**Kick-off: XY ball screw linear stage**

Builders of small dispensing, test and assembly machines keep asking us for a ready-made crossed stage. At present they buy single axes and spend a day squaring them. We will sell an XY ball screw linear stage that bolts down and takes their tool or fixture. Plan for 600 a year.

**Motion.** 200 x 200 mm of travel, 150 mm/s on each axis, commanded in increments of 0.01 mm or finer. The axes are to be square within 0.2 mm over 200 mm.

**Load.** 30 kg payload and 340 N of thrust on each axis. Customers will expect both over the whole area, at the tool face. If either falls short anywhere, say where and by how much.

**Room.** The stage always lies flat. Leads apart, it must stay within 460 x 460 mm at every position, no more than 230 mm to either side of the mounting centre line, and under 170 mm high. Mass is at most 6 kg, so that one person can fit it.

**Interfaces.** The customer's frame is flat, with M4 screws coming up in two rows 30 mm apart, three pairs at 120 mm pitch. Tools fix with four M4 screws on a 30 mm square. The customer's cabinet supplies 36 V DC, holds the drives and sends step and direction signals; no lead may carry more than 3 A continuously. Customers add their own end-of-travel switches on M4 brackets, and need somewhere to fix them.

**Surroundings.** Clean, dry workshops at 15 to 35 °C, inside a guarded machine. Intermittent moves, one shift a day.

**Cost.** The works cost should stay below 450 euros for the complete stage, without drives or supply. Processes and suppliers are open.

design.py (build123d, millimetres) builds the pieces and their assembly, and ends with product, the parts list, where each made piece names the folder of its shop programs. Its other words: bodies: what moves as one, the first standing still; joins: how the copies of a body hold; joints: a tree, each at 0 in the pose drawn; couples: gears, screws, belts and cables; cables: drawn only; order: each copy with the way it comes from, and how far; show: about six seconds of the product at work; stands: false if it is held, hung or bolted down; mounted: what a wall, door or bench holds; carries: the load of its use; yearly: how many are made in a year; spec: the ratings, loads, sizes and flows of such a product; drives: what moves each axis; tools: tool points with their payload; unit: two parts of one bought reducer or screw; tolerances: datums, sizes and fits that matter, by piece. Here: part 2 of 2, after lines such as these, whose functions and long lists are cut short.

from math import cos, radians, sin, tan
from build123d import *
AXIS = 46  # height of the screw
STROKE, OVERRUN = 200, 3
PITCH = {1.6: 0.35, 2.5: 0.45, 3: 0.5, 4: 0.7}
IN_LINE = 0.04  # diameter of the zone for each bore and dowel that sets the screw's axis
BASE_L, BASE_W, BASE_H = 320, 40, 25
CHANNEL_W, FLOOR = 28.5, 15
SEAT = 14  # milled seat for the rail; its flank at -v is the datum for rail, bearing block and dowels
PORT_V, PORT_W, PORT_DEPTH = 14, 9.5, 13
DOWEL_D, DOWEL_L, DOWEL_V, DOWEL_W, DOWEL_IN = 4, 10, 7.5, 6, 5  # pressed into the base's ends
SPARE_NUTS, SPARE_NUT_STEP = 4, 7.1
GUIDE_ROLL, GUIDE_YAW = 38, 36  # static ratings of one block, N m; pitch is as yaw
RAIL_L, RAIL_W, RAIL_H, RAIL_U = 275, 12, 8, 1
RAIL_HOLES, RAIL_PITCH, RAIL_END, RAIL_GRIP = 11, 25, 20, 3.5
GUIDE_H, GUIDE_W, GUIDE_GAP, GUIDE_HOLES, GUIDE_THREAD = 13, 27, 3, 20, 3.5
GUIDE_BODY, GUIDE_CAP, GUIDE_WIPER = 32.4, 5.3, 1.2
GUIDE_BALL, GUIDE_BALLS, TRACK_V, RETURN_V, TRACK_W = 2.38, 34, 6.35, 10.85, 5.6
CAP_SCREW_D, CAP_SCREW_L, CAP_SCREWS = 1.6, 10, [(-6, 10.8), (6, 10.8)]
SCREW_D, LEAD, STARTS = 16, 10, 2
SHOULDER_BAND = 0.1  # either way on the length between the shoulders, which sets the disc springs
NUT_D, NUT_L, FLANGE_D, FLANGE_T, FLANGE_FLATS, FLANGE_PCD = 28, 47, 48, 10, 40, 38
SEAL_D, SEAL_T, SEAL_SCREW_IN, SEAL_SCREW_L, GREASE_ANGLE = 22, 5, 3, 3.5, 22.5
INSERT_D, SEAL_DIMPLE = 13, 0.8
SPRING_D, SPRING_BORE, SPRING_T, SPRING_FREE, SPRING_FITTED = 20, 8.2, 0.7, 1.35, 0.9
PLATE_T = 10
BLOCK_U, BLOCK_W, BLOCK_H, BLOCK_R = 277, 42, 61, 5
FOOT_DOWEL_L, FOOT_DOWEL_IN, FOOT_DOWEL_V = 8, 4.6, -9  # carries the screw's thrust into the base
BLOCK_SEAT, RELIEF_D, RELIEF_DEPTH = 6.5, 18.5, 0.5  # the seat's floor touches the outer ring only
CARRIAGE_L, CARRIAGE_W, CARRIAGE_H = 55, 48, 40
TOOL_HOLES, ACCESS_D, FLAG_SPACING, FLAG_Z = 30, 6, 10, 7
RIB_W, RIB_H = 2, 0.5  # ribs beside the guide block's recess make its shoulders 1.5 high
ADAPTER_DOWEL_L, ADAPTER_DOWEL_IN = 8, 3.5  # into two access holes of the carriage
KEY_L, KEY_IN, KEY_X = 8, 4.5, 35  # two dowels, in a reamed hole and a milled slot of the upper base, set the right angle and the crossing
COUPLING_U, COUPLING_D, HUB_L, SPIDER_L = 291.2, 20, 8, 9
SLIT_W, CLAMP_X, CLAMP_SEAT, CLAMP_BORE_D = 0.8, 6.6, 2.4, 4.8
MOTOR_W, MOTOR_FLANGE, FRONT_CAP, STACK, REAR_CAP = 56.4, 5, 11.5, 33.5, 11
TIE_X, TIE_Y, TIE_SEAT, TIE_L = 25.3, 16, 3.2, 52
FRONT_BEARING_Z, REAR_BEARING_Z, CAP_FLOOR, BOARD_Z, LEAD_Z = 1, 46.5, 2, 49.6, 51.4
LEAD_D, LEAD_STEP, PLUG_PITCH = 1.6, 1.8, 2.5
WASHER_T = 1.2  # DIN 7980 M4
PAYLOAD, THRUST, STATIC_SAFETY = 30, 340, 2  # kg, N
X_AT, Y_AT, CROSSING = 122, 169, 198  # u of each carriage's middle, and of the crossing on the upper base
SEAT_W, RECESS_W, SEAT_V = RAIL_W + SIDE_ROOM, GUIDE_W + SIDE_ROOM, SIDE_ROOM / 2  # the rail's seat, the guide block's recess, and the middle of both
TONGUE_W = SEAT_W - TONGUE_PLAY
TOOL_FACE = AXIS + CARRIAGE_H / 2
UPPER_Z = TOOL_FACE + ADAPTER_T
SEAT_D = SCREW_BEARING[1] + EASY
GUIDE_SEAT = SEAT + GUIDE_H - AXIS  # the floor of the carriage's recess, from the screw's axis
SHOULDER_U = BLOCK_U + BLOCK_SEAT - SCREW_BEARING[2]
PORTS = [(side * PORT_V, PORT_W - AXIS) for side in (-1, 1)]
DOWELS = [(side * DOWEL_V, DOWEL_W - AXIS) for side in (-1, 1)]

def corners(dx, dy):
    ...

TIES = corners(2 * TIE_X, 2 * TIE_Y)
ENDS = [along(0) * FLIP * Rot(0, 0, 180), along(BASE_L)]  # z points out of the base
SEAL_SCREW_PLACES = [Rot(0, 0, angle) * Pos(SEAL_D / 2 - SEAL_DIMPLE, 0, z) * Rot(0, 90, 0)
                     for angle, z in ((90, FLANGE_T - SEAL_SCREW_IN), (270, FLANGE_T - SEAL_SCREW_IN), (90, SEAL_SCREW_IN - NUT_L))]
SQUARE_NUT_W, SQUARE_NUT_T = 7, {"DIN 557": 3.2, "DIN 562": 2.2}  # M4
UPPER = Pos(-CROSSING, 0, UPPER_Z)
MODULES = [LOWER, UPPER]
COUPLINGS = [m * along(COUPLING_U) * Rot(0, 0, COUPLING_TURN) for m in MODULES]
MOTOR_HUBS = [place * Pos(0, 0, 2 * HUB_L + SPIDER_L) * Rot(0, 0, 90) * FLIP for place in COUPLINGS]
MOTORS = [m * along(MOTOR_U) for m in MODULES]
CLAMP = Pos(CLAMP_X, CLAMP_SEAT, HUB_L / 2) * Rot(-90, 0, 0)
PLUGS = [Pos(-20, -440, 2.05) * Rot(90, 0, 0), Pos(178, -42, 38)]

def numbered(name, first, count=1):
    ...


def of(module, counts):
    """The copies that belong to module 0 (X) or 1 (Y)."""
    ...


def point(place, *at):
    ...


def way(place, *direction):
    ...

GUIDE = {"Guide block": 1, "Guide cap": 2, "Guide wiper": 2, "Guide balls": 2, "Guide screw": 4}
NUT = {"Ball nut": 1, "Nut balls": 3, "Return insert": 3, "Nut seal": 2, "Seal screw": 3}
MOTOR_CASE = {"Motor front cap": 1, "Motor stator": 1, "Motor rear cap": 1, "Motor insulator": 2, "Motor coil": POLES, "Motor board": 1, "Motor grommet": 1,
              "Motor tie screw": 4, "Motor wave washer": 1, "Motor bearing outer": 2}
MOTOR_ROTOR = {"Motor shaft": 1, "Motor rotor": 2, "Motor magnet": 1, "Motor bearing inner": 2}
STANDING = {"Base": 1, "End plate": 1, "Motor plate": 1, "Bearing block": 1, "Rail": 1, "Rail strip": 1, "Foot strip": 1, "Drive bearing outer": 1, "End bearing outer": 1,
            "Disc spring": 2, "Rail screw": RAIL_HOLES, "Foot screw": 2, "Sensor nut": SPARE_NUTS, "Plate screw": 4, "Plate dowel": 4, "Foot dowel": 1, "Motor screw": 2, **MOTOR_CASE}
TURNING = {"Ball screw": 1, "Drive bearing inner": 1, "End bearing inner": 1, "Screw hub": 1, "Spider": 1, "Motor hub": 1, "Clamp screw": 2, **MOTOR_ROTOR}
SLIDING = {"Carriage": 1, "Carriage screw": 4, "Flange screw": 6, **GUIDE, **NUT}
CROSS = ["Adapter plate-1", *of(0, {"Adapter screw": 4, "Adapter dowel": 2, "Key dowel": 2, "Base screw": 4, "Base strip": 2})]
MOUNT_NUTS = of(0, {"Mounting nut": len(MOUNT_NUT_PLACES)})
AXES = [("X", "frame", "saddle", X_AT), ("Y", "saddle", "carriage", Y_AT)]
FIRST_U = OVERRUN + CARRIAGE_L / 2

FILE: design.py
def module_order(k):
    """The steps that build one module."""
    def put(counts, direction=None, travel=30):
        copies = of(k, counts) if isinstance(counts, dict) else counts
        return {"put": copies, "from": way(MODULES[k], *direction), "travel": travel} if direction else {"put": copies}

    def aside(name, steps, direction, travel):
        return [{"group": f"{AXES[k][0]} {name}", "steps": steps}, put([f"@{AXES[k][0]} {name}"], direction, travel)]

    def bearing(name):
        return {f"{name} bearing inner": 1, f"{name} bearing outer": 1}

    far, near, up = (-1, 0, 0), (1, 0, 0), (0, 0, 1)
    plate_screws, plate_dowels, clamp_screws = of(k, {"Plate screw": 4}), of(k, {"Plate dowel": 4}), of(k, {"Clamp screw": 2})
    clamps = [{"put": [copy], "from": way(place * CLAMP, 0, 0, 1), "travel": 15} for copy, place in zip(clamp_screws, (COUPLINGS[k], MOTOR_HUBS[k]))]
    return [
        put({"Base": 1}),
        put(plate_dowels[:2], far, 15), put(plate_dowels[2:], near, 15),
        put({"Rail strip": 1, "Foot strip": 1}, near, BASE_L),
        *[put([copy], near if k else far, 40) for copy in of(k, {"Sensor nut": SPARE_NUTS})[::1 if k else -1]],
        put(numbered("Base strip", 1, 2) if k else MOUNT_NUTS, near, BASE_L),
        put({"Rail": 1}, up),
        put({"Rail screw": RAIL_HOLES}, up),  # with the rail pushed against the datum flank
        *aside("support", [put({"Bearing block": 1}), put({"Foot dowel": 1}, (0, 0, -1), 15)], up, 40),
        put({"Foot screw": 2}, up, 60),
        # On the bench, the guide block is pushed against the carriage's shoulder at -v, the bore centres the nut, and all ten screws are tightened for good.
        *aside("slide", [put(GUIDE), put({"Carriage": 1}, up), put({"Carriage screw": 4}, up, 50), put({"Ball screw": 1, **NUT}, near, 240),
                         put({"Flange screw": 6}, near), put(bearing("End"), far), put(bearing("Drive"), near)], far, BASE_L),
        *[put([copy], far, 15) for copy in of(k, {"Disc spring": 2})],  # on the screw's tail, their inner edges together
        put({"End plate": 1}, far, 20),  # with the carriage run to this end of its stroke, so that the nut sets the bearing and the plate in line
        put(plate_screws[:2], far),  # they draw the plate home over its last millimetre, which sets the springs
        put({"Screw hub": 1}, near), clamps[0],
        put({"Spider": 1}, near),
        put({"Motor plate": 1}, near, 20),
        put(plate_screws[2:], near),
        *aside("motor", [put({**MOTOR_CASE, **MOTOR_ROTOR}), put({"Motor hub": 1}, far, 20), clamps[1]], near, 40),
        put({"Motor screw": 2}, near, 70),
    ]


def hank(centre, major, minor, start, sweep_angle, wire):
    """Stations along the loose turns of one lead; each lead lies a little differently."""
    centre, major, minor = Vector(centre), Vector(major), Vector(minor)
    normal = major.cross(minor).normalized()

    def at(angle):
        t = radians(angle)
        size = 1 - 0.16 * (1 + sin(0.37 * t + 1.7 * wire))
        spot = centre + major * (size * cos(t) + 0.24 * sin(0.3 * t + 2.3 * wire)) + minor * (size * sin(t) + 0.12 * sin(0.25 * t + 2.9 * wire))
        return spot + normal * (LEAD_STEP * (wire - 1.5) + 2 * sin(0.6 * t + wire) * cos(t) + (angle - start - sweep_angle / 2) / 75)

    return [("frame", [round(c, 1) for c in at(a)], [round(c, 2) for c in (at(a + 1) - at(a - 1)).normalized()]) for a in range(start, start + sweep_angle + 1, 45)]


def motor_lead(k, wire):
    """From the board in the motor's rear cap through the grommet and the hank to the plug."""
    body, side, down = AXES[k][1], (wire - 1.5) * LEAD_STEP, [0, 0, -1]
    start = [(body, point(MOTORS[k], side, y, LEAD_Z), down) for y in (-20, -MOTOR_W / 2 - 2)]
    pin = (wire - 1.5) * PLUG_PITCH
    end = [("frame", point(PLUGS[k], pin, 0, z), way(PLUGS[k], 0, 0, 1)) for z in (-6, 2)]
    if k:
        return start + hank((200, -24, 25), (31, 8, 3), (6, -12, -19), 10, 1530, wire) + end
    drop = [(body, [side - 4, -272, 5], [-0.25, -0.95, -0.2]), (body, [side - 13, -313, 3], [-0.2, -1, 0.2])]
    return start + drop + hank((-4, -382, 23), (-5, -31, 0), (14, -2, 14), -110, 1440, wire) + end


def allowed(offset):
    """The most that the tool face may take at this distance from the crossing, one load at a time; loads together add up by their shares."""
    roll, yaw = (1000 * rating / STATIC_SAFETY for rating in (GUIDE_ROLL, GUIDE_YAW))
    over_track, over_screw = UPPER_Z + TOOL_FACE - SEAT - TRACK_W, UPPER_Z + TOOL_FACE - AXIS
    return {"mm_from_crossing": offset, "kg": min(PAYLOAD, int(roll / 9.81 / offset)),
            "newtons_along_X": int(yaw / max(offset, over_screw)), "newtons_along_Y": int(roll / over_track)}


def made(folder, material, finish):
    return {"folder": folder, "material": material, "finish": finish}


def unit(name, parts):
    return {piece: {"bought": name, "material": material, "finish": finish, "grams": grams} for piece, (material, finish, grams) in parts.items()}


def thread(male, d, start, end):
    return {"male": male, "d": d, "pitch": PITCH[d], "from": list(start), "to": list(end)}


def tapped(d, mouths, direction, depth):
    return [thread(False, d, mouth, Vector(mouth) + Vector(direction) * depth) for mouth in mouths]


def high_tensile(size, finish="blackened steel"):
    return {"bought": f"ISO4762 {size}", "material": "alloy steel 42CrMo4", "finish": finish}


def sems(length):
    return {"bought": f"socket cap screw M4x{length} with captive spring washer (SEMS)", "material": "stainless steel 304", "finish": "stainless steel",
            "threads": [thread(True, 4, (0, 0, 0), (0, 0, WASHER_T - length))]}


def slot_nut(standard, finish):
    return {"bought": f"square nut {standard} M4", "material": "mild steel S235", "finish": finish, "threads": tapped(4, [(0, 0, 0)], (0, 0, 1), SQUARE_NUT_T[standard])}


def located(floor, flank, end, bores):
    """A drawing's bands for bores that take their places from a floor and a flank."""
    return {"general": "ISO 2768-mK", "datums": [floor, flank, end],
            "features": [{"at": face, "place": IN_LINE / 2} for face in (floor, flank)] + [{"at": bore, "size": "H7", "position": IN_LINE} for bore in bores]}


def screw_bearing(place):
    return unit("angular contact ball bearing 708A-2RZ, 8x22x7", {f"{place} bearing inner": (HARD, "steel", 3), f"{place} bearing outer": (HARD, "steel", 9)})


ALLOY, BLACK, HARD, CORE = "aluminium 6061-T6", "black anodised", "bearing steel 100Cr6", "electrical steel M400-50A"
PIECES = {
    "Base": made("base", "aluminium 6063-T6", "aluminium"),  # clear anodised
    "End plate": made("end_plate", ALLOY, BLACK),
    "Motor plate": made("motor_plate", ALLOY, BLACK),
    "Bearing block": made("bearing_block", ALLOY, BLACK),
    "Carriage": made("carriage", ALLOY, BLACK),
    "Adapter plate": made("adapter_plate", ALLOY, BLACK),
    "Rail strip": made("rail_strip", "steel C45", "blackened steel"),
    "Foot strip": made("foot_strip", "steel C45", "blackened steel"),
    "Base strip": made("base_strip", "steel C45", "blackened steel"),
    **unit("jaw coupling D20 L25, clamping hubs bored 6.35 and 8, 3 N m", {
        "Screw hub": (ALLOY, "aluminium", 7), "Motor hub": (ALLOY, "aluminium", 6.6), "Spider": ("TPU", "#c8322d plastic", 1.9)}),
    **unit(f"disc spring DIN 2093, {SPRING_D}x{SPRING_BORE}x{SPRING_T}, free height {SPRING_FREE}", {"Disc spring": ("spring steel", "blackened steel", 1.4)}),
    **unit("miniature profile rail MGN12, 275 long", {"Rail": (HARD, "steel", 180)}),
    **unit("linear guide ball block MGN12H", {"Guide block": (HARD, "steel", 46), "Guide cap": ("acetal (POM)", "black plastic", 1.3),
                                              "Guide wiper": ("rubber NBR", "#b0282e rubber", 0.4), "Guide balls": (HARD, "chrome", 1.9),
                                              "Guide screw": ("stainless steel 304", "stainless steel", 0.2)}),
    **unit(f"ball screw SFU1610 C7 with flanged nut, ends machined, shoulders {SHOULDER_U} +-{SHOULDER_BAND} apart", {
        "Ball screw": (HARD, "chrome", 368), "Ball nut": ("case-hardening steel 16MnCr5", "steel", 208), "Nut balls": (HARD, "chrome", 2.5),
        "Return insert": ("acetal (POM)", "#d8432a plastic", 1), "Nut seal": ("acetal (POM)", "white plastic", 1.1), "Seal screw": ("steel C45", "blackened steel", 0.1)}),
    **screw_bearing("Drive"),
    **screw_bearing("End"),
    **unit("stepper motor NEMA 23, 57x56, 1.8 deg, 3 A, 1.2 N m", {
        "Motor front cap": ("aluminium A380", "aluminium", 55), "Motor stator": (CORE, "#26262a paint", 320), "Motor rear cap": ("aluminium A380", "aluminium", 38),
        "Motor insulator": ("PA6", "white plastic", 0.8), "Motor coil": ("copper", "copper", 6), "Motor board": ("FR4", "green plastic", 0.3),
        "Motor grommet": ("rubber NBR", "black rubber", 0.2), "Motor tie screw": ("mild steel S235", "zinc steel", 3), "Motor wave washer": ("spring steel", "blackened steel", 0.4),
        "Motor bearing outer": (HARD, "steel", 9), "Motor bearing inner": (HARD, "steel", 3), "Motor shaft": ("stainless steel 303", "stainless steel", 38),
        "Motor rotor": (CORE, "steel", 80), "Motor magnet": ("sintered steel", "nickel", 12)}),
    **unit("plug housing XH, 4 ways, 3 A", {"Plug": ("PA6", "white plastic", 0.5)}),
    # Screws without a spring washer are of class 12.9 (button heads 10.9), and go in with medium thread locker.
    "Rail screw": high_tensile("M3x10", "nickel"),  # 1.9 N m: the two under the guide block hold 36 N m of roll
    "Foot screw": high_tensile("M3x10"),  # 1.9 N m: they hold 62 N m, against 37 at a stall
    "Plate screw": high_tensile("M4x16"),  # 2.4 N m
    "Carriage screw": high_tensile("M3x6"),  # 1.9 N m: the dry faces hold 35 N m of yaw, before the shoulders bear
    "Clamp screw": high_tensile("M2.5x8", "nickel"),  # they come with the coupling; 1 N m, at which a hub holds about 4 N m
    "Adapter screw": {"bought": "ISO7380 M4x14"},  # 2 N m
    "Flange screw": sems(18),  # 2.4 N m
    "Motor screw": sems(14),  # the upper two of the flange's four holes; the pilot and the flange's lower edge take the rest
    "Base screw": sems(14),  # 2.4 N m: the dry faces hold 95 N m of yaw, before the dowels bear
    "Mounting nut": slot_nut("DIN 557", "zinc steel"),
    "Sensor nut": slot_nut("DIN 562", "#cfc98f zinc steel"),  # for the user's switch brackets
    "Plate dowel": {"bought": f"ISO2338 {DOWEL_D}x{DOWEL_L}"},
    "Foot dowel": {"bought": f"ISO2338 {DOWEL_D}x{FOOT_DOWEL_L}"},
    "Adapter dowel": {"bought": f"ISO2338 {ACCESS_D}x{ADAPTER_DOWEL_L}"},
    "Key dowel": {"bought": f"ISO2338 {DOWEL_D}x{KEY_L}"},
}
THREADS = {
    "Base": [t for end in ENDS for t in tapped(4, [point(end, *port, 0) for port in PORTS], way(end, 0, 0, -1), PORT_DEPTH)],
    "Guide block": tapped(3, [(x, y, GUIDE_H) for x, y in corners(GUIDE_HOLES, GUIDE_HOLES)], (0, 0, -1), GUIDE_THREAD)
    + [t for side in (-1, 1) for t in tapped(CAP_SCREW_D, [(side * GUIDE_BODY / 2, v, w) for v, w in CAP_SCREWS], (-side, 0, 0), 5)],
    "Ball nut": [thread(False, 3, point(place, 0, 0, SEAL_DIMPLE), point(place, 0, 0, SEAL_SCREW_L)) for place in SEAL_SCREW_PLACES],
    **{piece: tapped(2.5, [(CLAMP_X, -SLIT_W / 2, HUB_L / 2)], (0, -1, 0), 7) for piece in ("Screw hub", "Motor hub")},
    "Seal screw": [thread(True, 3, (0, 0, 0), (0, 0, SEAL_SCREW_L))],
    "Motor rear cap": tapped(3, [(x, y, 0) for x, y in TIES], (0, 0, 1), REAR_CAP),
    "Motor tie screw": [thread(True, 3, (0, 0, 15 - TIE_L), (0, 0, -TIE_L))],
    "Guide screw": [thread(True, CAP_SCREW_D, (0, 0, 0), (0, 0, -CAP_SCREW_L))],
}
for piece, threads in THREADS.items():
    PIECES[piece]["threads"] = threads

# The screw's two bearings and the motor's pilot take their places from the rail seat's floor and its datum flank, and the nut from the guide block's.
TOLERANCES = {
    "Base": located([BASE_L / 2, -RAIL_W / 3, SEAT], [BASE_L / 2, -RAIL_W / 2, (SEAT + FLOOR) / 2], [0, 0, DOWEL_W / 2],
                    [point(end, *pin, -DOWEL_IN / 2) for end in ENDS for pin in DOWELS]),
    "Bearing block": located([-RAIL_W / 3, SEAT - AXIS, PLATE_T], [SEAT_V - TONGUE_W / 2, FLOOR - AXIS, PLATE_T], [0, (SEAT_D + BLOCK_R) / 2, 0],
                             [[0, 0, BLOCK_SEAT / 2]]),
    "Carriage": located([0, 0, GUIDE_SEAT], [0, -GUIDE_W / 2, GUIDE_SEAT - RIB_H], [CARRIAGE_L / 2, 0, (NUT_D + CARRIAGE_H) / 4], [[0, 0, 0]]),
}

product = {
    "name": "XY ball screw stage",
    "yearly": 600,
    "pieces": PIECES,
    "tolerances": TOLERANCES,
    "bodies": {
        "frame": of(0, STANDING) + MOUNT_NUTS + numbered("Plug", 1, 2),
        "X screw": of(0, TURNING),
        "saddle": of(0, SLIDING) + CROSS + of(1, STANDING),
        "Y screw": of(1, TURNING),
        "carriage": of(1, SLIDING),
    },
    "joins": [
        # The spare nuts lie free in their slots, which the plates close at both ends.
        *[[copy, f"Base-{k + 1}", "rests"] for k in (0, 1) for copy in of(k, {"Sensor nut": SPARE_NUTS})],
        *[[copy, "Base-1", "rests"] for copy in MOUNT_NUTS],
        *[[dowel_copy, f"Base-{k + 1}", "press"] for k in (0, 1) for dowel_copy in of(k, {"Plate dowel": 4})],
        *[[dowel_copy, "Adapter plate-1", "press"] for dowel_copy in of(0, {"Adapter dowel": 2, "Key dowel": 2})],
        *[[*of(k, {a: 1, b: 1}), how] for k in (0, 1) for a, b, how in (
            ("Foot dowel", "Bearing block", "press"), ("Drive bearing inner", "Ball screw", "press"), ("End bearing inner", "Ball screw", "press"),
            ("Screw hub", "Ball screw", "clamp"), ("Motor hub", "Motor shaft", "clamp"))],
    ],
    # The ranges are the controller's; 3 mm beyond them the carriage meets the end plate, and 3.8 beyond, the flange screws meet the bearing block.
    # The stage is open and has no buffers. The machine that it goes into guards these gaps and the screws, and homes it on switches in the side slots.
    "joints": [joint for m, (name, on, moves, u) in zip(MODULES, AXES) for joint in (
        {"name": name, "type": "slide", "on": on, "moves": moves, "at": point(m, u, 0, SEAT + TRACK_W), "axis": way(m, 1, 0, 0), "range": [FIRST_U - u, FIRST_U + STROKE - u]},
        {"name": f"{name} screw", "type": "hinge", "on": on, "moves": f"{name} screw", "at": point(m, SHOULDER_U, 0, AXIS), "axis": way(m, 1, 0, 0)})],
    "couples": [{"follows": f"{name} screw", "drive": name, "ratio": -360 / LEAD, "between": of(k, {"Ball screw": 1, "Ball nut": 1}), "unit": True}
                for k, (name, *_) in enumerate(AXES)],
    # Through a lead of 10 at 90 %, the rated thrust takes 0.6 N m. At 36 V and 3 A rms the motor pulls out at 1 N m (560 N, the peak) when slow,
    # and at 0.75 N m (420 N) at the top speed of 900 rpm. Speeding 30 kg up at 1.5 m/s2 takes about 90 N.
    "drives": [{"joint": name, "by": of(k, {"Motor stator": 1, "Motor shaft": 1}), "rated": THRUST, "peak": 560, "speed": 150, "brake": False}
               for k, (name, *_) in enumerate(AXES)],
    # Payload and thrust are those of a module, and hold only within the load chart: the one lower guide block takes every moment, and is allowed half its static ratings.
    # The chart gives 30 kg within 64 mm of the crossing and 11 kg over the whole area; sideways at the tool face, 157 N along Y and 107 to 191 N along X.
    "tools": [{"on": "Carriage-2", "at": point(UPPER, Y_AT, 0, TOOL_FACE), "payload_kg": PAYLOAD,
               "load_chart": [allowed(offset) for offset in (64, 100, 130, CROSSING - FIRST_U)]}],
    "carries": [{"on": ["Carriage-2"], "newtons": 10 * PAYLOAD}],
    # Supply: one rail, 36 V, 9.7 A, from a fused and earthed 350 W unit in the user's cabinet, where a latching stop button drops the relay that feeds both drivers.
    # X motor: 3 A a phase, from a step and direction driver set to 3 A rms (4.2 A peak), through Plug-1 and four 22 AWG leads.
    # At rest the driver drops to 70 %, so that no contact of the plug carries over 3 A for long, and the slide is held with 480 N.
    # Black and green are phase A, red and blue phase B. The stage has no brake, encoder, sensor or fan.
    "cables": [{"d": LEAD_D, "finish": finish, "through": motor_lead(k, wire)}
               for k in (0, 1) for wire, finish in enumerate(("#16181a plastic", "#14705a plastic", "#c42a3c plastic", "#1e4fb4 plastic"))],
    "order": [
        *module_order(0),
        {"group": "adapter", "steps": [{"put": ["Adapter plate-1"]}, {"put": numbered("Adapter dowel", 1, 2), "from": [0, 0, -1], "travel": 15},
                                       {"put": numbered("Key dowel", 1, 2), "from": [0, 0, 1], "travel": 15}]},
        # The dowels leave the adapter 0.6 mrad of play and the Y module 0.3. Each is set against a master square within that, to 0.1 in 200, and tightened on dry faces.
        {"put": ["@adapter"], "from": [0, 0, 1], "travel": 20},
        {"put": numbered("Adapter screw", 1, 4), "from": [0, 0, 1], "travel": 25},
        {"group": "Y module", "steps": module_order(1)},
        {"put": ["@Y module"], "from": [0, 0, 1], "travel": 30},
        {"put": numbered("Base screw", 1, 4), "from": [0, 0, -1], "travel": 20},  # the lower base stands on a riser of its own width, and the driver passes beside it
        {"put": numbered("Plug", 1, 2), "from": [0, 0, 1], "travel": 20},  # they come with the motors, on their leads
    ],
    "show": [
        {"move": {"X": FIRST_U - X_AT, "Y": FIRST_U - Y_AT}, "seconds": 1.5},
        {"move": {"Y": FIRST_U + STROKE - Y_AT}, "seconds": 2.1},
        {"move": {"X": FIRST_U + STROKE - X_AT}, "seconds": 2.1},
        {"move": {"X": 0, "Y": 0}, "seconds": 1.2},
    ],
    "stands": False,
    "mounted": ["Base-1"],
    "spec": {"grams": 4900, "volts": 36, "watts": 90, "mates": [["Carriage-2", f"holes {TOOL_HOLES}"]],
             "work": [{"drive": name, "by": "motor", "out": name, "travel": STROKE, "newtons": THRUST, "rated": 420} for name, *_ in AXES]},
}
